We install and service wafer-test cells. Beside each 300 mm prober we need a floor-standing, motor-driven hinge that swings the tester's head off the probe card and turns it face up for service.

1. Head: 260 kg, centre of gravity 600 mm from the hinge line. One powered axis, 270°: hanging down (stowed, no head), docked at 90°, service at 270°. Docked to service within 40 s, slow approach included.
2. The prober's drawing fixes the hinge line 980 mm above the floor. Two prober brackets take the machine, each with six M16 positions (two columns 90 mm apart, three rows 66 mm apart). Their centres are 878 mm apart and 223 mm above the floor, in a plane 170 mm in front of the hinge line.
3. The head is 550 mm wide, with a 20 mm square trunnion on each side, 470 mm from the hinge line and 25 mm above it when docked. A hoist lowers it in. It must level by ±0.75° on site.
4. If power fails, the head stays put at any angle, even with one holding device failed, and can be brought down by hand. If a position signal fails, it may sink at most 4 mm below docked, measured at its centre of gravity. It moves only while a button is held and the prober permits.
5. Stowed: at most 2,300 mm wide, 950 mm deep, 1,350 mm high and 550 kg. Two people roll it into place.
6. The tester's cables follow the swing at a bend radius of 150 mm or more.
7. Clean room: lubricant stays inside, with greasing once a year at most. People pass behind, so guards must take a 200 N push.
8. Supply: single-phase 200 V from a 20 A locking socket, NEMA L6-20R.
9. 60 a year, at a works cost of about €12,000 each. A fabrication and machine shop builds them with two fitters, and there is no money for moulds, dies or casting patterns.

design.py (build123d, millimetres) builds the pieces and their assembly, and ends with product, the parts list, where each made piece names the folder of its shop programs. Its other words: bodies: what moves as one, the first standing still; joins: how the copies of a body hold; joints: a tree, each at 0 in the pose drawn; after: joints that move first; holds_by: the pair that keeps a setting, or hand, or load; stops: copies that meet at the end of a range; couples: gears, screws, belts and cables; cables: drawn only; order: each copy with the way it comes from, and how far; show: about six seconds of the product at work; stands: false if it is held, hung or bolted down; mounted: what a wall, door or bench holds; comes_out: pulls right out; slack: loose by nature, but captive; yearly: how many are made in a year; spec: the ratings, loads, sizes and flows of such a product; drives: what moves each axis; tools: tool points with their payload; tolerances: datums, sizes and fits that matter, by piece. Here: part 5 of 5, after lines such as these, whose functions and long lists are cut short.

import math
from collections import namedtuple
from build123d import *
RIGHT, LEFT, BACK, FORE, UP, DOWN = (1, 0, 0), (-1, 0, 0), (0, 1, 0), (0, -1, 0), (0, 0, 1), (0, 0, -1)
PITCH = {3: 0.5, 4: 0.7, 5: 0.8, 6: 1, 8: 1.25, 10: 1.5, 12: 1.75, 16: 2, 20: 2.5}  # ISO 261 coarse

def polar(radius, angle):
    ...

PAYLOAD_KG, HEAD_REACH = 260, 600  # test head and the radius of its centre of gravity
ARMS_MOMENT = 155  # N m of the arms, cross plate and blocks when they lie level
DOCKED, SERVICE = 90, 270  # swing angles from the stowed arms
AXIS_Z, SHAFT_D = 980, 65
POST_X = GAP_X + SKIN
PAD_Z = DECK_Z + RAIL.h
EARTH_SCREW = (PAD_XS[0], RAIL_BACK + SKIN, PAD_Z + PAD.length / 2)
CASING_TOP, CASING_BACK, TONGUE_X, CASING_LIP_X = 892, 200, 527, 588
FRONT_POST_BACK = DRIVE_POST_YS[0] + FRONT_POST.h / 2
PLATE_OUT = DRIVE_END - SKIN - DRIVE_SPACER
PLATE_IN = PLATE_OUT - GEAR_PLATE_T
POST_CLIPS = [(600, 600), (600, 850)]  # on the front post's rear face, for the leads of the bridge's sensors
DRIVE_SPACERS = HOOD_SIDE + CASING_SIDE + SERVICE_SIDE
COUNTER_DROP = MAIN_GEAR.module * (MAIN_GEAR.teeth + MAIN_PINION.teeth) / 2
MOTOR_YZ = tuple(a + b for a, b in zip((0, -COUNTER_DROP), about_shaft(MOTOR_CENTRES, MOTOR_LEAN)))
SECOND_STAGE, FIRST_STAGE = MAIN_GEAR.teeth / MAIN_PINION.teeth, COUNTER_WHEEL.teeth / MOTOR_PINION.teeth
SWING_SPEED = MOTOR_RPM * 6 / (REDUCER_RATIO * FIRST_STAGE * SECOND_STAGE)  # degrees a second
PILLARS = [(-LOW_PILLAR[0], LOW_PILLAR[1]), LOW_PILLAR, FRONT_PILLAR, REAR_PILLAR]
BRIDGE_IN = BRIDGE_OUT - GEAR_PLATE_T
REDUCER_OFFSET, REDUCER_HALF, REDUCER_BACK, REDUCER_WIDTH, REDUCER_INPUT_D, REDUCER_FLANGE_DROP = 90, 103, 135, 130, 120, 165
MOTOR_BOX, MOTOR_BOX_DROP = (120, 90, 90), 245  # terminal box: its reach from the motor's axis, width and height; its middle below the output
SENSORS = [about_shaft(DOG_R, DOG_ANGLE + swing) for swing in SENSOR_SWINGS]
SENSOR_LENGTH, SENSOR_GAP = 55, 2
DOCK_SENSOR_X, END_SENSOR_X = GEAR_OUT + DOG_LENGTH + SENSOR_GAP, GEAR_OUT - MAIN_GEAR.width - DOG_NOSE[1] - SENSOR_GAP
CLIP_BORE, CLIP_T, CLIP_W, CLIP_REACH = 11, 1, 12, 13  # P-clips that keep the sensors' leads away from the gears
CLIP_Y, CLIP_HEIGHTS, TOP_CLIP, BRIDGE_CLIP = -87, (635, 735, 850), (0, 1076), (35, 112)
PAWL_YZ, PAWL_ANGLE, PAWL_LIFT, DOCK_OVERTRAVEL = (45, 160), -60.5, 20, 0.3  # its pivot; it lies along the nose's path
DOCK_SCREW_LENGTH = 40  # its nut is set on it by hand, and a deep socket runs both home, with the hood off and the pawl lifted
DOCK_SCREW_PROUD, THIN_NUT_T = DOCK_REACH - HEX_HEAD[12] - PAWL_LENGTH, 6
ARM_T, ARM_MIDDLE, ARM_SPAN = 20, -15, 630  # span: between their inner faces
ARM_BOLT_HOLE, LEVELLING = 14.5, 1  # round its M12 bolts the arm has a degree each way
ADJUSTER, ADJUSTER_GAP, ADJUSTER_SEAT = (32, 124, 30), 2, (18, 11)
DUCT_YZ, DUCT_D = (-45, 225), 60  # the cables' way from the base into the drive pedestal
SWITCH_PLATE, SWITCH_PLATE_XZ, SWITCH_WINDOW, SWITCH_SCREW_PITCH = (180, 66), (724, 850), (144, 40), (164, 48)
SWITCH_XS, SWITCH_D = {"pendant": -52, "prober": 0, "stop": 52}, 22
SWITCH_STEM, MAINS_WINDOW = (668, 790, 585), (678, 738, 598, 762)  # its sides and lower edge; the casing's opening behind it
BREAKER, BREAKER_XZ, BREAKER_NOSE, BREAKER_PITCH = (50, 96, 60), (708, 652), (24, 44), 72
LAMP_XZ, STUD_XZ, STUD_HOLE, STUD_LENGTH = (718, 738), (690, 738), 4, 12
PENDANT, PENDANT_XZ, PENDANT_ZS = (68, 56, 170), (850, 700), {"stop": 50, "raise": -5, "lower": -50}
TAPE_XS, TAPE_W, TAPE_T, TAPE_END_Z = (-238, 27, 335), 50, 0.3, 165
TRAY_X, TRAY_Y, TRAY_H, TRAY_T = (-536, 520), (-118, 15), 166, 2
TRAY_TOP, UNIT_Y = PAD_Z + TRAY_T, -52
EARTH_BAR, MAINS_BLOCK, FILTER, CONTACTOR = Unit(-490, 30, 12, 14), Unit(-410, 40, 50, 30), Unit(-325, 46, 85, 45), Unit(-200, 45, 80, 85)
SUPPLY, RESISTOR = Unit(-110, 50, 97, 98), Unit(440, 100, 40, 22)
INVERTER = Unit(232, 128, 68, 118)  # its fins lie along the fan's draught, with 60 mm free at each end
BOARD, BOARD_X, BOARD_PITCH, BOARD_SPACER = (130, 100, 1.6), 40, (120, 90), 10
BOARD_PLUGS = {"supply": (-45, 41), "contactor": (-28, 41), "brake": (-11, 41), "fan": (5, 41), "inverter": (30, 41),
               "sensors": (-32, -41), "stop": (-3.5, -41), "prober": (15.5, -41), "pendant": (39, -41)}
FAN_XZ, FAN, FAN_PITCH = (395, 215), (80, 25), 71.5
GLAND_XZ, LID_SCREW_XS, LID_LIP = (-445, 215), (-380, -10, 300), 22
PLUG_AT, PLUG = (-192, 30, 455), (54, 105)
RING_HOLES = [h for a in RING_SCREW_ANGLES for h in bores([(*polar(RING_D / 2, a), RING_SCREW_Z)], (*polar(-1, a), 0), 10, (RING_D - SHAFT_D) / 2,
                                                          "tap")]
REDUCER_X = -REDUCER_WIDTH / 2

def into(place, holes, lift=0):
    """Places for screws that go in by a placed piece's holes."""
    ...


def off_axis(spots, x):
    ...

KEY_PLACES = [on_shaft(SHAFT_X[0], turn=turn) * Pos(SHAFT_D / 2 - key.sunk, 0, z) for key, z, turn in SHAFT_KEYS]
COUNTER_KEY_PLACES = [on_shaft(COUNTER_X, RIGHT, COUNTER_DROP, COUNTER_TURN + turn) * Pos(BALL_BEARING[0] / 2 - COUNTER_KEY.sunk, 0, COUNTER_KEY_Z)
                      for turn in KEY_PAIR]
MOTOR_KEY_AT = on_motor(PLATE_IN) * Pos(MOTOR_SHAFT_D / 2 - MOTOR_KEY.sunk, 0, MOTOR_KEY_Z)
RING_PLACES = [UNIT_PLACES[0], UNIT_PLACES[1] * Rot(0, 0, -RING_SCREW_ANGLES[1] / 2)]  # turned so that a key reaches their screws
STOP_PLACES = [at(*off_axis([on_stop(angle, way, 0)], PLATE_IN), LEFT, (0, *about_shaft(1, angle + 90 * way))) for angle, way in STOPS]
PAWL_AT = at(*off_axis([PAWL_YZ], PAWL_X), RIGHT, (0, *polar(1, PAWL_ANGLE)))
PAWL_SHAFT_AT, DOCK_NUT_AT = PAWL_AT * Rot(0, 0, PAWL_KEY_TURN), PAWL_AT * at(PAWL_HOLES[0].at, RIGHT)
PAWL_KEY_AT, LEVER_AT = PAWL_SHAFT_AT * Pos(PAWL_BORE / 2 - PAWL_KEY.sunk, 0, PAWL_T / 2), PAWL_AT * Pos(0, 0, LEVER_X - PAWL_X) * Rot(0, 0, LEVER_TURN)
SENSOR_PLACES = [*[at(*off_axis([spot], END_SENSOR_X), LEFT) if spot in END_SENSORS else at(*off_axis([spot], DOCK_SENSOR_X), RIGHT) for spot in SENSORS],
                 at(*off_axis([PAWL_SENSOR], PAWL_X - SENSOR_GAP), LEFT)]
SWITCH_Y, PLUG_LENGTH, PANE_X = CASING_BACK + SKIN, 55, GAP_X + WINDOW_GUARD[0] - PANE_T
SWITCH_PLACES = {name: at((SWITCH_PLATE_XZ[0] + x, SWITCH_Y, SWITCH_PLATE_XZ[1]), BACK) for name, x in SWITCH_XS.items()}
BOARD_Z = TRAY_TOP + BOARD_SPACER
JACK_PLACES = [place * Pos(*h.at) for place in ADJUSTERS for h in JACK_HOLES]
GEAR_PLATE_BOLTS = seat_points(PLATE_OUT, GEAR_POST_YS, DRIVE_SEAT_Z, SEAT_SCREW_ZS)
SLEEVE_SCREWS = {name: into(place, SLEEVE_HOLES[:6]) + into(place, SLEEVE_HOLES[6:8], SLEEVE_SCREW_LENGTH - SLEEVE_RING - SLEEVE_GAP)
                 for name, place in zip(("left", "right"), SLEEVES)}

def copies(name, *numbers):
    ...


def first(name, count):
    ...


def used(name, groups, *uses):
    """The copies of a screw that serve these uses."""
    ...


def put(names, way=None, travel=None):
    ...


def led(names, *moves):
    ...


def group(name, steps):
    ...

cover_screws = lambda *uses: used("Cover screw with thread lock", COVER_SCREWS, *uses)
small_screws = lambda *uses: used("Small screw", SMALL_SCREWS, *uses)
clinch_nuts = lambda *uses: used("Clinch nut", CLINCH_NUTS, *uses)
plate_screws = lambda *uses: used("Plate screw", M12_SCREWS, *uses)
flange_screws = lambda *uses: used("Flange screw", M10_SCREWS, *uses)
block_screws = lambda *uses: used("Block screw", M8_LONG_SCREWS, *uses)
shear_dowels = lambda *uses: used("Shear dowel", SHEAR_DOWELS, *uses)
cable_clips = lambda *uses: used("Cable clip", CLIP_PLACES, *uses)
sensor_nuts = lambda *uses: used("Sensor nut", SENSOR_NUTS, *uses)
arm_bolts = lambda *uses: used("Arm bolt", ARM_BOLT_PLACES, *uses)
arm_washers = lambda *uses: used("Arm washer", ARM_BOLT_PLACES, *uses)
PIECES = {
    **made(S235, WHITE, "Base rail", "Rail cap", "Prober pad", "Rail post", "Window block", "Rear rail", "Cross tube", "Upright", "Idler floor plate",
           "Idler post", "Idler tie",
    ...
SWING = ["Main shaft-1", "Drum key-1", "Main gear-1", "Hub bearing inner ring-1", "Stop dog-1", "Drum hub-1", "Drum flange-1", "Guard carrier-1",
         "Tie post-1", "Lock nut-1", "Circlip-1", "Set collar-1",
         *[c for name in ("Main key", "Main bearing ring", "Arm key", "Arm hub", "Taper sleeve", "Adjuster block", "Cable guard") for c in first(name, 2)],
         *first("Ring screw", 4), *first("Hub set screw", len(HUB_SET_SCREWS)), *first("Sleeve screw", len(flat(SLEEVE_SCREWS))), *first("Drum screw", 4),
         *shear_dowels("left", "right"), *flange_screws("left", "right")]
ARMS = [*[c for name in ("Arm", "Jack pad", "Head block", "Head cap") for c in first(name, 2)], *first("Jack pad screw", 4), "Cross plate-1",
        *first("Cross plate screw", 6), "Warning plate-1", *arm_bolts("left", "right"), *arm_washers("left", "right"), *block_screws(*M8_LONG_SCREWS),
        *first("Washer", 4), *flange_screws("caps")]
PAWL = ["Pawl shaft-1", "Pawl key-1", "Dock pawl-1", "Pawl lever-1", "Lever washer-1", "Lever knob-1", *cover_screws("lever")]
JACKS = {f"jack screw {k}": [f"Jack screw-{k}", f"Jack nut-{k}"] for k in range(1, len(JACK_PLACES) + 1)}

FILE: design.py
# MIG fillet welds in the frame, the outrigger and the guards; TIG seams, ground flush, in the hoods
WELDS = {
    "Base rail-1": ["Rail cap-1", "Prober pad-1", "Prober pad-2", "Rail post-1", "Window block-1", "Cross tube-1", "Cross tube-2",
                    "Idler floor plate-1", "Drive floor plate-1"],
    "Base rail-2": ["Rail cap-2", "Prober pad-1", "Prober pad-2", "Rail post-1", "Window block-1", "Front post-1"],
    "Rear rail-1": ["Rail cap-3", "Cross tube-1", "Cross tube-2", "Idler floor plate-1", "Drive floor plate-1", "Idler post-2", *first("Upright", 3)],
    "Idler post-1": ["Idler floor plate-1", *first("Idler tie", 2), "Idler link-1", "Idler seat-1", "Cover lug-2"],
    "Idler post-2": ["Idler floor plate-1", *first("Idler tie", 2), "Idler seat-2"],
    "Idler link-1": ["Window block-1"], "End tie-3": ["Shaft rest-1"], "Idler tie-2": ["Shaft rest-2"],
    "Front post-1": [*first("Side tie", 2), *first("End tie", 3)],
    "Rear post-1": ["Drive floor plate-1", *first("Rear tie", 2), *first("End tie", 3), "Cover lug-1"],
    "Front gear post-1": ["Drive floor plate-1", *first("Side tie", 2), "Seat block-1", "Casing lug-1"],
    "Rear gear post-1": ["Drive floor plate-1", *first("Rear tie", 2), "Seat block-2"],
    "Outrigger beam-1": ["Outrigger cap-1", "Outrigger cap-2", "Outrigger bracket-1", "Caster lug-1"],
    "Guard carrier-1": first("Cable guard", 2), "Drive floor plate-1": ["Toe strip-1", "Casing lug-1"],
    "Inner hood-1": ["Inner hood end-1"], "Drive hood-1": ["Drive hood end-1", "Drive hood corner-1"],
    "Idler hood-1": ["Idler hood end-1", "Idler hood corner-1", "Idler cap-1"], "Idler cap-1": ["Idler cap rim-1", "Idler hood corner-1"]}
PRESSED = {"Drive casing-1": clinch_nuts("switch plate", "motor panel"), "Ledge wall-1": clinch_nuts("ledge"), "Window guard-1": clinch_nuts("pane"),
           "Drive hood-1": clinch_nuts("hood"), "Electrics tray-1": clinch_nuts("units", "lid") + first("Board nut", 4),
           "Countershaft-1": first("Counter bearing inner ring", 2), "Main gear-1": ["Hub bearing inner ring-1", "Stop dog-1"],
           "Bridge-1": ["Dowel-5"], "Pawl shaft-1": ["Dock pawl-1"], "Switch plate-1": ["Earth stud-1"],
           "Gear plate-1": copies("Dowel", 1, 2) + shear_dowels("stops"), "Idler plate-1": copies("Dowel", 3, 4),
           "Arm hub-1": shear_dowels("left"), "Arm hub-2": shear_dowels("right")}
JOINS = [*[[a, b, "weld"] for a, others in WELDS.items() for b in others], *[[b, a, "press"] for a, others in PRESSED.items() for b in others],
         ["Circlip-1", "Main gear-1", "snap"], ["Blanking plug-1", "Inner hood-1", "snap"], ["Blanking plug-2", "Idler cap-1", "snap"],
         ["Flush pull-1", "Drive casing-1", "snap"], ["Pendant-1", "Drive casing-1", "magnet"], ["Short tape-1", "Base rail-2", "glue"],
         ["Warning plate-1", "Cross plate-1", "glue"],
         *[[tape, other, "glue"] for tape in first("Tape", len(TAPE_XS)) for other in ("Blue cover-1", "Base rail-2")]]

# Rails: 200 V AC single-phase 8 A from the plug to a terminal block, through the breaker on the switch plate (with the power lamp behind it) and the
#   filter to the supply, and through the contactor to the inverter; 200 V three-phase 3 A from the inverter to the motor (2.2 A rated);
#   24 V 3.2 A from the supply to the relay board, fused there at 2.5 A. The supply is set to 26 V and sealed, to make up for what the brakes' long
#   loop loses; that loop has cores of AWG 22 inside the machine, and of 0.5 mm2 in the pendant's lead and in the prober's (3 m at most).
# Relay board: both brakes 24 V 1.25 A, contactor coil 0.1 A (through the braking resistor's thermal switch), fan 0.1 A; inputs from the four position
#   sensors, the pawl's sensor, the pendant's two run buttons and the prober's interlock; run and slow signals to the inverter.
# Brakes: their current comes through the stop circuit, the prober's interlock, the held run button and that direction's limit relay, and then
#   through a relay that the inverter closes once it gives torque. Any one of them puts both brakes on, and either brake holds the head alone.
#   Without power the lever frees one brake, and the head is wound down against the other by a crank on the motor's tail, behind the motor panel.
# Lowering: with the pawl down it ends at the docked sensor, whichever plug is in. With the pawl lifted it runs only through the storage plug's link.
# Stop circuit: the button on the casing, the pendant's and the prober's lie in series, and drop the contactor, the relays and both brakes;
#   both buttons' second contacts open the inverter's safe-torque-off loop. Off a prober, the storage plug stands in for it.
# Earth: from the plug to the earth bar, which bonds the tray; from there to the frame's own screw, to the switch plate's stud, and to the inverter
#   and on to the motor by its cable's fourth core.
LANE_Z, MAINS_LEAD_Y = PAD_Z + TRAY_H - 22, CASING_BACK - 14


def cable(d, points, finish="black rubber"):
    """points: (place, direction) on the frame, or (body, place, direction)."""
    return {"d": d, "finish": finish, "through": [["frame" if len(p) == 2 else p[0], list(p[-2]), list(p[-1])] for p in points]}


def terminal(unit, end, share, dx=0):
    """A screw terminal on the shoulder of a unit, toward the front (-1) or the rear (1)."""
    return unit.x + dx, UNIT_Y + end * (unit.d / 2 - 7), TRAY_TOP + unit.h * share


def plug(name, dx=0):
    x, y = BOARD_PLUGS[name]
    return BOARD_X + x + dx, UNIT_Y + y, BOARD_Z + BOARD[2]


def link(d, start, end, z, finish="black rubber", y=None):
    """A lead that rises from one terminal and falls to another."""
    way, y = math.copysign(1, end[0] - start[0]), y or (start[1] + end[1]) / 2
    reach = min(abs(end[0] - start[0]) / 2, 30)
    tops = sorted({start[0] + way * reach, end[0] - way * reach}, key=lambda x: way * x)
    return cable(d, [(start, UP), *[((x, y, z), (way, 0, 0)) for x in tops], (end, DOWN)], finish)


def to_pedestal(d, start, lane, duct, rest, finish="black rubber"):
    """A lead from a terminal in the base, along its lane (y, z), through the duct's grommet at (dy, dz) from its middle, and on."""
    y, z = DUCT_YZ[0] + duct[0], DUCT_YZ[1] + duct[1]
    along = [((x, *lane), RIGHT) for x in (start[0] + 40, 340)]
    return cable(d, [(start, UP), *along, ((TRAY_X[1] - 40, y, z), RIGHT), ((POST_X + 20, y, z), RIGHT), *rest], finish)


def sensor_lead(k, run):
    """From the plug in which all five end, along its run, to a sensor's tail."""
    place = SENSOR_PLACES[k]
    tail = (tuple((place * Pos(0, 0, SENSOR_LENGTH + 3)).position), tuple(-place.z_axis.direction))
    return to_pedestal(4, plug("sensors", 7.5 * (k - 2)), (-109 + 5 * k, LANE_Z + 8), (-18, 6 * (k - 2)), [*run, tail], "grey plastic")


def plate_run(k):
    """Up the gear plate through its clips, and over the shaft to a docking sensor."""
    (y, z), dv = SENSORS[k], 5 * (k - 1.5)
    x, lane = PLATE_OUT + CLIP_BORE / 2 + CLIP_T, CLIP_Y - CLIP_REACH + dv
    return [((x - 70, lane + 30, 330), RIGHT), *[((x, lane, height), UP) for height in (430, *CLIP_HEIGHTS)], ((x, dv - 68, 935), (0, 0.15, 1)),
            ((x, dv - 55, 1020), (0, 0.5, 1)), ((x, TOP_CLIP[0], TOP_CLIP[1] - CLIP_REACH - dv), BACK),
            ((DOCK_SENSOR_X + SENSOR_LENGTH + 29, y - 16, AXIS_Z + z), BACK)]


def post_run(turn, *rest):
    """Up the front post's rear face through its clips, and on to a sensor in the bridge; turn: its place in the clips' eyes."""
    du, dv = polar(2.9, turn)
    x, y = POST_CLIPS[0][0] + CLIP_REACH + du, FRONT_POST_BACK + CLIP_BORE / 2 + CLIP_T + dv
    return [((x, y + 25, 330), (0, -0.4, 1)), *[((x, y, z), UP) for z in (450, *[z for _, z in POST_CLIPS])], *rest]


def mains_lead(d, start, lane, duct, x, end, finish="black rubber"):
    """Between the rear post and the motor, and up the casing's rear wall to the switch plate."""
    low = DUCT_YZ[1] + sum(duct) - 20
    rest = [*[((655, y, low), BACK) for y in (60, 130)], *[((x, MAINS_LEAD_Y, z), UP) for z in (320, 560)], *end]
    return to_pedestal(d, start, lane, duct, rest, finish)


def switch_lead(name, k):
    """Behind the motor and up the casing's rear corner."""
    x, z, lane = SWITCH_PLATE_XZ[0] + SWITCH_XS[name], SWITCH_PLATE_XZ[1], 650 + 9 * k
    rest = [((650, 70, 245 + 8 * k), BACK), *[((lane, 182, height), UP) for height in (340, 760)], ((x - 14 - 12 * k, 132, z - 18), (1, 0, 0.6)),
            ((x, SWITCH_Y - 34, z), BACK)]
    return to_pedestal(6, plug(name), (-80 + 7 * k, LANE_Z + 8), (-8 + 8 * k, 16 - 2 * k), rest, "grey plastic")


def motor_lead(d, start, lane, duct, dy, finish):
    """In front of the motor, and up into its terminal box."""
    x, y, z = PLATE_IN + REDUCER_X + MOTOR_BOX[0] - 25, MOTOR_YZ[0] + REDUCER_OFFSET + dy, AXIS_Z + MOTOR_YZ[1] - MOTOR_BOX_DROP - MOTOR_BOX[2] / 2
    return to_pedestal(d, start, lane, duct, [((x - 90, dy - 10, DUCT_YZ[1] + duct[1]), RIGHT), ((x, y, z - 50), UP), ((x, y, z), UP)], finish)


PENDANT_ROUTE = [
    (tuple(v + PLUG_LENGTH * w for v, w in zip(SWITCH_PLACES["pendant"].position, BACK)), BACK), ((680, 300, 790), DOWN), ((690, 250, 330), DOWN),
    ((770, 236, 220), RIGHT), *[((PENDANT_XZ[0], CASING_BACK + PENDANT[1] / 2, z), UP) for z in (330, PENDANT_XZ[1] - PENDANT[2] / 2 - 20)]]
CLIP_EYE = (BRIDGE_IN - CLIP_BORE / 2 - CLIP_T, BRIDGE_CLIP[0], AXIS_Z + BRIDGE_CLIP[1] + CLIP_REACH)
SENSOR_RUNS = [post_run(330, ((612, -122, 980), UP), ((592, -80, 1062), (0, 1, 1))), plate_run(1), plate_run(2),
               post_run(150, ((599, -111, 915), UP)),
               post_run(240, ((606, -124, 980), UP), ((622, -92, 1095), (0.3, 1, 0.6)), (CLIP_EYE, BACK), ((594, 88, 1100), BACK))]
BREAKER_FOOT, BREAKER_TOP = (BREAKER_XZ[1] + s * BREAKER[1] / 2 for s in (-1, 1))
MAINS_ROUTE = [
    (terminal(MAINS_BLOCK, 1, 0.65), UP), ((GLAND_XZ[0] + 5, TRAY_Y[1] - 45, GLAND_XZ[1]), (-0.5, 1, 0)),
    ((GLAND_XZ[0], TRAY_Y[1] - 8, GLAND_XZ[1]), BACK),
    ((GLAND_XZ[0], TRAY_Y[1] + 30, GLAND_XZ[1]), BACK), ((-443, 95, 280), (0.1, 0, 1)), ((-412, 75, 465), (0.1, -0.1, 1)), ((-396, 50, 690), UP),
    ((-402, 44, 925), UP),
    ((-398, 30, 1020), (0.1, -0.4, 1)), ((-380, -25, 1060), (0.4, -1, 0.5)), ((-348, -70, 1078), (1, -0.4, 0)), ((-288, -76, 1057), (1, 0, -0.7)),
    ((-196, -62, 985), (1, 0.3, -0.1)), ((-140, -28, 1010), (0.5, 1, 0.8)), ((-132, 22, 1014), (0, 1, -0.7)), ((-134, 42, 960), DOWN),
    ((-140, 42, 700), DOWN),
    ((-142, 42, 440), DOWN), ((-158, 20, 345), (-0.3, -1, 0)), ((-156, -25, 440), UP), ((-160, -42, 760), (-0.1, 0, 1)), ((-200, -66, 930), UP),
    ((-196, -36, 1016), (0.1, 1, 0.6)), ((-192, 24, 1012), (0, 1, -0.8)), ((-194, 41, 950), DOWN), ((-184, 36, 760), DOWN),
    ("mains plug", PLUG_AT, DOWN)]
CABLES = [
    cable(10, MAINS_ROUTE),
    cable(3, [((GLAND_XZ[0] - 3, TRAY_Y[1] - 8, GLAND_XZ[1] - 3), FORE), ((GLAND_XZ[0] - 25, UNIT_Y + 10, GLAND_XZ[1] - 30), (-0.5, -0.3, -1)),
              ((EARTH_BAR.x + 8, UNIT_Y, TRAY_TOP + EARTH_BAR.h), DOWN)], "green plastic"),
    link(3, (EARTH_BAR.x - 8, UNIT_Y, TRAY_TOP + EARTH_BAR.h), terminal(INVERTER, -1, 0.8, -56), LANE_Z, "green plastic", -110),
    cable(3, [((EARTH_BAR.x, UNIT_Y, TRAY_TOP + EARTH_BAR.h), UP), ((EARTH_BAR.x + 35, -100, EARTH_SCREW[2] - 10), (1, -0.5, 0.4)),
              ((EARTH_SCREW[0] - 4, EARTH_SCREW[1] + 2, EARTH_SCREW[2]), RIGHT)], "green plastic"),
    *[mains_lead(7, start, (-54, lane), (dy, 0), x, [((x, MAINS_LEAD_Y, BREAKER_FOOT), UP)])
      for start, lane, dy, x in ((terminal(MAINS_BLOCK, -1, 0.65), LANE_Z + 10, 17, BREAKER_XZ[0] - 12), (terminal(FILTER, -1, 0.6), LANE_Z, 7, BREAKER_XZ[0] + 2))],
    mains_lead(3, (EARTH_BAR.x - 12, UNIT_Y, TRAY_TOP + EARTH_BAR.h), (-61, LANE_Z), (17, 9), MAINS_WINDOW[0],
               [((MAINS_WINDOW[0], MAINS_LEAD_Y, BREAKER_TOP), UP), ((STUD_XZ[0] - 4, CASING_BACK - 2, STUD_XZ[1]), RIGHT)], "green plastic"),
    cable(4, [((LAMP_XZ[0], CASING_BACK - 50, BREAKER_TOP), UP), ((LAMP_XZ[0], SWITCH_Y - 34, LAMP_XZ[1]), BACK)]),
    link(6, terminal(FILTER, 1, 0.6, 10), terminal(CONTACTOR, 1, 0.65, -12), TRAY_TOP + 90),
    link(6, terminal(FILTER, 1, 0.6, -10), terminal(SUPPLY, 1, 0.85, -12), TRAY_TOP + 120),
    link(6, terminal(CONTACTOR, -1, 0.65), terminal(INVERTER, -1, 0.8, -42), LANE_Z - 10),
    link(4, terminal(SUPPLY, 1, 0.85, 12), plug("supply"), TRAY_TOP + 110, "red plastic"),
    link(4, plug("contactor"), terminal(CONTACTOR, 1, 0.65, 12), LANE_Z - 8, "blue plastic"),
    link(5, plug("inverter"), terminal(INVERTER, 1, 0.8, -50), TRAY_TOP + 122, "grey plastic"),
    *[link(2, plug("fan", dx), (FAN_XZ[0] + dx, TRAY_Y[1] - TRAY_T - FAN[1] / 2, FAN_XZ[1] + FAN[0] / 2), LANE_Z + 10, finish,
           2 + dx)
      for dx, finish in ((-1.25, "red plastic"), (1.25, "black plastic"))],
    link(5, terminal(INVERTER, -1, 0.8, 50), terminal(RESISTOR, -1, 0.6), TRAY_TOP + 120),
    link(3, terminal(RESISTOR, 1, 0.6), terminal(CONTACTOR, 1, 0.65), LANE_Z, "blue plastic", -20),
    motor_lead(9, terminal(INVERTER, 1, 0.8, 40), (-30, LANE_Z - 12), (4, -12), -18, "black rubber"),
    motor_lead(5, plug("brake"), (-42, LANE_Z - 14), (-6, -4), -34, "blue plastic"),
    *[sensor_lead(k, run) for k, run in enumerate(SENSOR_RUNS)], *[switch_lead(name, k) for k, name in enumerate(SWITCH_XS)], cable(7, PENDANT_ROUTE)]

FRAME_STEPS = [
    put("Base rail-1"), put(first("Prober pad", 2), UP, 50), put(["Window block-1", "Rail post-1"], UP, 250), put("Base rail-2", UP, 50),
    put(first("Rail cap", 2), LEFT, 20),
    put(["Idler floor plate-1", "Drive floor plate-1"], DOWN, 30), put(first("Cross tube", 2), UP, 60), put("Rear rail-1", UP, 70),
    put("Rail cap-3", UP, 70), put(first("Upright", 3), UP, 30),
    put("Idler post-1", LEFT, 120), put("Idler link-1", UP, 320), put(first("Idler tie", 2), BACK, 30), put("Idler post-2", LEFT, 120),
    put(["Front post-1", "Rear post-1"], RIGHT, 400), put(first("End tie", 3), LEFT, 100), put(first("Shaft rest", 2), UP, 130),
    put(first("Side tie", 2) + first("Rear tie", 2), RIGHT, 30), put(["Front gear post-1", "Rear gear post-1"], RIGHT, 200),
    put(first("Seat block", 2), RIGHT, 30), put(first("Idler seat", 2), LEFT, 30), put("Cover lug-1", BACK, 30), put("Cover lug-2", UP, 30),
    put(["Toe strip-1", "Casing lug-1"], FORE, 20)]


def arm_steps(k, name, out):
    """One arm with its hub, sleeve and blocks; out points from the middle of the shaft toward its end.

    The sleeve's screws are only started here, and are drawn tight on the shaft"""
    inward = tuple(-v for v in out)
    pair = lambda piece: copies(piece, 2 * k - 1, 2 * k)
    return [put(f"Arm-{k}"), put(f"Jack pad-{k}", UP, 20), put(pair("Jack pad screw"), UP, 20), put(f"Arm hub-{k}", inward, 40),
            put(arm_washers(name), inward, 70), put(arm_bolts(name), inward, 90),
            put(f"Adjuster block-{k}", out, 40), put(flange_screws(name), out, 50), put(shear_dowels(name), inward, 90),
            put(pair("Jack nut"), UP, 20), put(pair("Jack screw"), UP, 60), put(f"Taper sleeve-{k}", inward, 70),
            put(used("Sleeve screw", SLEEVE_SCREWS, name), inward, 70), put(f"Head block-{k}", inward, 30),
            put(block_screws(f"{name} block"), inward, 60)]


def bearing_steps(k, plate_name, way):
    return [put(plate_name), put([f"Main bearing housing-{k}", f"Main bearing ring-{k}"], way, 40),
            put(copies("Bearing bolt", *range(4 * k - 3, 4 * k + 1)), way, 60)]


def ring_screw_steps(k):
    return [put(f"Ring screw-{2 * k - 1 + n}", tuple(spot.z_axis.direction), 200) for n, spot in enumerate(into(RING_PLACES[k - 1], RING_HOLES))]


def key_steps(name, places):
    return [put(f"{name}-{k}", tuple(place.x_axis.direction), 20) for k, place in enumerate(places, 1)]


ORDER = [
    *FRAME_STEPS,
    *[put([f"Caster fork-{k}", f"Caster wheel-{k}"], DOWN, 30) for k in range(1, 5)],
    *[step for k in (1, 2) for step in (group(f"foot {k}", [put(f"Foot bolt-{k}"), put(f"Levelling nut-{k}", UP, 40)]), put(f"@foot {k}", DOWN, 40))],
    put("Drip tray-1", RIGHT, 260), put(cover_screws("drip tray"), UP, 25),
    group("window", [put("Window guard-1"), put(clinch_nuts("pane"), RIGHT, 10), put("Window pane-1", LEFT, 20), put(small_screws("pane"), LEFT, 20)]),
    put("@window", LEFT, 70), put(cover_screws("window guard"), UP, 25), put("Inner panel-1", LEFT, 90),
    put(cover_screws("inner side"), LEFT, 20), put("Casing return-1", BACK, 70), put(cover_screws("casing return"), BACK, 20),
    put("Base panel-1", BACK, 20), put(cover_screws("base panel"), BACK, 20), put("Toothed lock washer-3", BACK, 10),
    put(small_screws("earth"), BACK, 15),
    group("ledge", [put("Ledge wall-1"), put(clinch_nuts("ledge"), DOWN, 10)]), put("@ledge", UP, 420), put(cover_screws("ledge"), UP, 20),
    put("Ledge cover-1", UP, 40), put(small_screws("ledge"), UP, 15),
    group("electrics", [
        put("Electrics tray-1"), put(clinch_nuts("units") + first("Board nut", 4), DOWN, 10), put(clinch_nuts("lid"), FORE, 10),
        put("Fan-1", UP, 130), put(first("Fan screw", 4), BACK, 15), put("Mains gland-1", BACK, 15), put("Gland nut-1", FORE, 12),
        put(["Earth bar-1", "Mains terminal block-1", "Line filter-1", "Contactor-1", "Power supply-1", "Inverter-1", "Braking resistor-1"], UP, 180),
        put(first("Toothed lock washer", 2), UP, 170), put(small_screws("units"), UP, 170), put(first("Board spacer", 4), UP, 170),
        put("Relay board-1", UP, 170), put(first("Board screw", 4), UP, 170)]),
    led("@electrics", (0, 5, 0), (0, 0, 300)), put(cover_screws("tray"), UP, 170), put("Duct grommet-1", LEFT, 20), put("Tray lid-1", UP, 100),
    put(small_screws("lid"), BACK, 15), put(cover_screws("lid"), BACK, 20), put("Ledge flap-1", UP, 70), put(cover_screws("flap"), BACK, 20),
    group("left arm", arm_steps(1, "left", LEFT)), group("right arm", arm_steps(2, "right", RIGHT)),
    group("countershaft", [put("Countershaft-1"), put(["Counter bearing inner ring-2", "Counter bearing outer ring-2"], RIGHT, 100),
                           *key_steps("Counter key", COUNTER_KEY_PLACES)]),
    group("main gear", [put("Main gear-1"), put("Stop dog-1", RIGHT, 90), put(["Hub bearing inner ring-1", "Hub bearing outer ring-1"], LEFT, 60),
                        put("Circlip-1", LEFT, 35)]),
    group("pawl", [put("Pawl shaft-1"), *key_steps("Pawl key", [PAWL_KEY_AT]), put("Dock pawl-1", LEFT, 60),
                   *[put(name, tuple(DOCK_NUT_AT.z_axis.direction), 50) for name in ("Dock stop nut-1", "Dock stop screw-1")]]),
    group("bridge", [put("Bridge-1"), put("Dowel-5", RIGHT, 30), put(copies("Position sensor", 1, 4, 5), LEFT, 40), put(sensor_nuts("bridge"), LEFT, 45),
                     put(cable_clips("bridge clip"), LEFT, 20), put(cover_screws("bridge clip"), LEFT, 20)]),
    # The gear case is built on the bench, lying on its plate
    group("gear case", [
        *bearing_steps(1, "Gear plate-1", LEFT), put(first("Stop block", 2), LEFT, 20), put(plate_screws("stops"), RIGHT, 60),
        put(shear_dowels("stops"), RIGHT, 50), *[put(f"Stop buffer-{k}", tuple(-place.x_axis.direction), 20) for k, place in enumerate(STOP_PLACES, 1)],
        put(copies("Position sensor", 2, 3), RIGHT, 60), put(sensor_nuts("outside"), RIGHT, 30), put(sensor_nuts("inside"), LEFT, 30),
        put(cable_clips("plate clips"), RIGHT, 20), put(cover_screws("plate clips"), RIGHT, 20),
        put(first("Pillar", len(PILLARS)), LEFT, 20), put(plate_screws("pillars"), RIGHT, 60), put("@countershaft", LEFT, 110),
        put("@main gear", LEFT, 150), put(["Counter bearing inner ring-1", "Counter bearing outer ring-1"], LEFT, 30), put("@pawl", LEFT, 320),
        put("@bridge", LEFT, 80), put(first("Bridge screw", len(PILLARS)), LEFT, 60), put(["Gear motor-1", "Gear motor shaft-1"], LEFT, 280),
        put(first("Motor screw", 4), RIGHT, 50)]),
    group("idler plate", bearing_steps(2, "Idler plate-1", RIGHT)),
    group("idler panel", [put("Idler panel-1"), put("Shaft collar-2", RIGHT, 15)]),
    group("shaft", [
        put("Main shaft-1"), put(first("Arm key", 2), UP, 20), put("@left arm", LEFT, 500), put("@right arm", RIGHT, 900),
        put(copies("Hub set screw", 3, 4), UP, 30),
        put("Cross plate-1", FORE, 20), put(first("Cross plate screw", 6), FORE, 50), put("Warning plate-1", FORE, 20),
        put(first("Head cap", 2), FORE, 20), put(first("Washer", 4), FORE, 20), put(flange_screws("caps"), FORE, 45),
        put("@idler panel", LEFT, 160), put("Shaft collar-1", RIGHT, 530), put("Set collar-1", RIGHT, 480), put("Hub set screw-5", UP, 30),
        *key_steps("Main key", KEY_PLACES[:2])]),
    put(cable_clips("post clips"), BACK, 20), put(cover_screws("post clips"), BACK, 20),
    # A hoist lays the shaft, slung round both hubs, on the packers in its rests, and then slides the gear case onto it by its lifting hole
    put("@shaft", UP, 700), put("@gear case", RIGHT, 480), put(first("Plate washer", len(GEAR_PLATE_BOLTS)), RIGHT, 20),
    put(plate_screws("gear plate"), RIGHT, 60), put(copies("Dowel", 1, 2), RIGHT, 50),
    put("@idler plate", LEFT, 90), put(plate_screws("idler plate"), LEFT, 60), put(copies("Dowel", 3, 4), LEFT, 50),
    *ring_screw_steps(1), *ring_screw_steps(2), put("Hub set screw-1", UP, 30),
    *key_steps("Motor key", [MOTOR_KEY_AT]), put("Motor pinion-1", RIGHT, 90), put("Counter gear-1", RIGHT, 90),
    put(first("End washer", 2), RIGHT, 20), put(first("Shaft end screw with thread lock", 2), RIGHT, 35),
    put(first("Drive spacer", len(DRIVE_SPACERS)), RIGHT, 20), put(first("Idler spacer", 8), LEFT, 20),
    group("casing", [put("Drive casing-1"), put(clinch_nuts("switch plate"), FORE, 10), put(clinch_nuts("motor panel"), LEFT, 10)]),
    put("@casing", RIGHT, 400),
    group("inner hood", [put("Inner hood-1"), put("Inner hood end-1", LEFT, 20)]), put("@inner hood", LEFT, 90),
    group("drive hood", [put("Drive hood-1"), put("Drive hood end-1", RIGHT, 20), put("Drive hood corner-1", LEFT, 20), put(clinch_nuts("hood"), DOWN, 10),
                         put(small_screws("hood"), UP, 15)]), led("@drive hood", (16, 0, 0), (0, 0, 300)),
    put(cover_screws("inner hood"), LEFT, 20), put(cover_screws("drive front"), FORE, 20), put(cover_screws("drive rear"), BACK, 20),
    put(cover_screws("drive end"), RIGHT, 20),
    put("Pawl lever-1", RIGHT, 20), put(["Lever washer-1", "Lever knob-1"], RIGHT, 20), put(cover_screws("lever"), RIGHT, 20),
    group("switches", [put("Switch plate-1"), put("Earth stud-1", BACK, 20), put("Toothed lock washer-4", FORE, 15), put("Earth nut-1", FORE, 15),
                       put(["Stop button-1", "Prober socket-1", "Pendant socket-1", "Power lamp-1"], BACK, 45), put(first("Panel nut", 4), FORE, 40),
                       put("Breaker-1", FORE, 30), put(small_screws("breaker"), BACK, 15)]),
    put("@switches", BACK, 80), put(small_screws("switch plate") + cover_screws("switch plate"), BACK, 15), put(["Storage plug-1", "Pendant plug-1"], BACK, 20),
    put(["Pendant-1", "Pendant stop button-1", *first("Run button", 2)], BACK, 20),
    put("Idler skirt-1", LEFT, 90),
    group("idler hood", [put("Idler hood-1"), put("Idler hood end-1", LEFT, 20), put("Idler hood corner-1", RIGHT, 20), put("Idler cap-1", RIGHT, 20),
                         put("Idler cap rim-1", RIGHT, 20)]),
    put("@idler hood", UP, 850), put(cover_screws("idler panel"), RIGHT, 20), put(cover_screws("idler end"), LEFT, 20),
    put(cover_screws("idler cap"), FORE, 20), put("Flush pull-1", FORE, 20), put(first("Blanking plug", 2), UP, 20),
    group("outrigger", [put("Outrigger beam-1"), put("Outrigger cap-1", FORE, 20), put("Outrigger cap-2", BACK, 20),
                        put(["Outrigger bracket-1", "Caster lug-1"], LEFT, 20), put(["Caster fork-5", "Caster wheel-5"], DOWN, 30),
                        put(first("Foot lug", 2), UP, 20), put(first("Outrigger screw", 4), DOWN, 80), put(copies("Levelling nut", 3, 4), UP, 20),
                        put(first("Levelling bolt", 2), UP, 150)]),
    put("@outrigger", RIGHT, 150), led(copies("Outrigger screw", 5, 6, 7, 8), (0, 0, 80), (150, 0, 0)),
    put(first("Floor pad", 4), DOWN, 20),
    put("Motor panel-1", RIGHT, 20), put(small_screws("motor panel"), RIGHT, 15),
    put("Drum key-1", UP, 20), put("Drum hub-1", RIGHT, 70), put("Hub set screw-2", UP, 30), put("Drum flange-1", RIGHT, 25),
    group("guards", [put("Guard carrier-1"), put(first("Cable guard", 2), RIGHT, 20)]), put("@guards", RIGHT, 20),
    put(first("Drum screw", 4), RIGHT, 40),
    put("Lock nut-1", RIGHT, 20), put("Tie post-1", RIGHT, 45),
    led("Service panel-1", (10, 0, 0), (0, 0, -50), (0, -400, 0)), put(cover_screws("service panel"), RIGHT, 20),
    put("Rear plate-1", UP, 100), put(cover_screws("rear plate"), FORE, 20),
    put("Blue cover-1", FORE, 100), {"put": [*first("Tape", len(TAPE_XS)), "Short tape-1"], "in_place": "wound"},
    led("Mains plug-1", (0, 0, 80), (0, -300, 0))]

DOCK_THREAD = {"type": "screw", "at": tuple(DOCK_NUT_AT.position), "axis": tuple(DOCK_NUT_AT.z_axis.direction), "pitch": PITCH[12],
               "holds_by": ["Dock stop nut-1", "Dock pawl-1"]}
DOCK_NUT_RUN = 360 * (DOCK_SCREW_PROUD - THIN_NUT_T) / PITCH[12]  # from the pawl's tip to the screw's head
SWING_TORQUE = round(PAYLOAD_KG * 9.81 * HEAD_REACH / 1000) + ARMS_MOMENT
product = {
    "name": "Hinge-type test head manipulator",
    "yearly": 60,
    "pieces": PIECES,
    "bodies": {"frame": ["Base rail-1"], "swing": SWING, "arms": ARMS, **JACKS,
               "countershaft": ["Countershaft-1", *first("Counter key", 2), "Counter gear-1", *first("Counter bearing inner ring", 2), "End washer-1",
                                "Shaft end screw with thread lock-1"],
               "motor shaft": ["Gear motor shaft-1", "Motor key-1", "Motor pinion-1", "End washer-2", "Shaft end screw with thread lock-2"],
               "dock pawl": PAWL, "dock stop screw": ["Dock stop screw-1"], "dock stop nut": ["Dock stop nut-1"],
               "mains plug": ["Mains plug-1"]},
    "joins": JOINS,
    # Sensors end the swing; the dog meets a buffer 1.5 degrees further on, and steel at 3 degrees.
    "joints": [{"name": "swing", "type": "hinge", "on": "frame", "moves": "swing", "at": [0, 0, AXIS_Z], "axis": LEFT, "range": [0, SERVICE],
                "after": {"dock pawl": PAWL_LIFT}},
               {"name": "levelling", "type": "hinge", "on": "swing", "moves": "arms", "at": [0, 0, AXIS_Z], "axis": LEFT,
                "range": [-LEVELLING, LEVELLING],
                "after": {name: 360 for name in JACKS}, "holds_by": ["Arm-1", "Arm hub-1"]},
               *[{"name": name, "type": "screw", "on": "swing", "moves": name, "at": tuple(place.position), "axis": UP, "pitch": PITCH[12],
                  "range": [0, 360 * math.ceil((ADJUSTER[2] + ADJUSTER_GAP) / PITCH[12])], "comes_out": True,
                  "holds_by": [nut, f"Adjuster block-{k // 2 + 1}"]} for k, ((name, (_, nut)), place) in enumerate(zip(JACKS.items(), JACK_PLACES))],
               {"name": "countershaft", "type": "hinge", "on": "frame", "moves": "countershaft", "at": [PLATE_IN, 0, AXIS_Z - COUNTER_DROP],
                "axis": LEFT},
               {"name": "motor shaft", "type": "hinge", "on": "frame", "moves": "motor shaft", "at": off_axis([MOTOR_YZ], PLATE_IN)[0], "axis": LEFT},
               {"name": "dock pawl", "type": "hinge", "on": "frame", "moves": "dock pawl", "at": tuple(PAWL_AT.position), "axis": RIGHT,
                "range": [0, PAWL_LIFT], "holds_by": "hand"},
               {"name": "dock stop screw", "on": "dock pawl", "moves": "dock stop screw", **DOCK_THREAD, "after": {"dock stop nut": DOCK_NUT_RUN},
                "range": [-DOCK_NUT_RUN, 360 * math.ceil(DOCK_SCREW_LENGTH / PITCH[12])], "comes_out": True},
               {"name": "dock stop nut", "on": "dock stop screw", "moves": "dock stop nut", **DOCK_THREAD, "range": [0, DOCK_NUT_RUN]},
               {"name": "hanging plug", "type": "ball", "on": "frame", "moves": "mains plug", "at": PLUG_AT, "axis": UP, "range": [-15, 15],
                "slack": True}],
    "stops": [{"joint": "dock pawl", "at": end, "between": ["Dock pawl-1", "Dowel-5"]} for end in (0, PAWL_LIFT)],
    "couples": [{"follows": "countershaft", "drive": "swing", "ratio": -SECOND_STAGE, "between": ["Countershaft-1", "Main gear-1"]},
                {"follows": "motor shaft", "drive": "countershaft", "ratio": -FIRST_STAGE, "between": ["Motor pinion-1", "Counter gear-1"]}],
    # The motor's 2.69 N m x 100 x 0.9 gives 242 N m; x 12 x 0.96 gives 2790 N m at the shaft. Keys and gears are sized for 2000.
    # The inverter's torque limit is 3000, or 2.89 N m at the motor. From rest, at an efficiency of 0.8, that breaks away 2660 N m, and the rated
    # torque 2480, where head and level arms ask 1685. Each brake alone holds 4 x 1200 = 4800 N m.
    "drives": [{"joint": "swing", "by": ["Gear motor-1", "Gear motor shaft-1"], "rated": 2000, "peak": 3000, "speed": round(SWING_SPEED, 1),
                "brake": True}],
    # The point is the head's centre of gravity, and both head blocks share its weight
    "tools": [{"on": "Head block-2", "at": [ARM_MIDDLE, 0, AXIS_Z - HEAD_REACH], "payload_kg": PAYLOAD_KG}],
    "tolerances": {"together": [["Gear plate", "Seat block"], ["Gear plate", "Stop block"], ["Idler plate", "Idler seat"], ["Arm hub", "Adjuster block"]]},
    "cables": CABLES,
    "order": ORDER,
    # Without a head it stands by itself; with one, its two prober pads are bolted to the prober
    # The floor pads aren't bolted down: they lie on the floor under the machine's weight
    "stands": False, "mounted": first("Prober pad", 2) + first("Floor pad", 4),
    "show": [{"move": {"dock pawl": PAWL_LIFT}, "seconds": 0.2}, {"move": {"swing": DOCKED}, "seconds": 1.2}, {"move": {"dock pawl": 0}, "seconds": 0.2},
             {"move": {"swing": SERVICE}, "seconds": 2.2}, {"move": {"swing": DOCKED}, "seconds": 2.2},
             {"move": {"dock pawl": PAWL_LIFT}, "seconds": 0.2}, {"move": {"swing": 0}, "seconds": 1.2}, {"move": {"dock pawl": 0}, "seconds": 0.2}],
    "spec": {"grams": 480000, "volts": 200, "watts": 850, "loads": [{"joint": "swing", "newton_metres": SWING_TORQUE}]}}
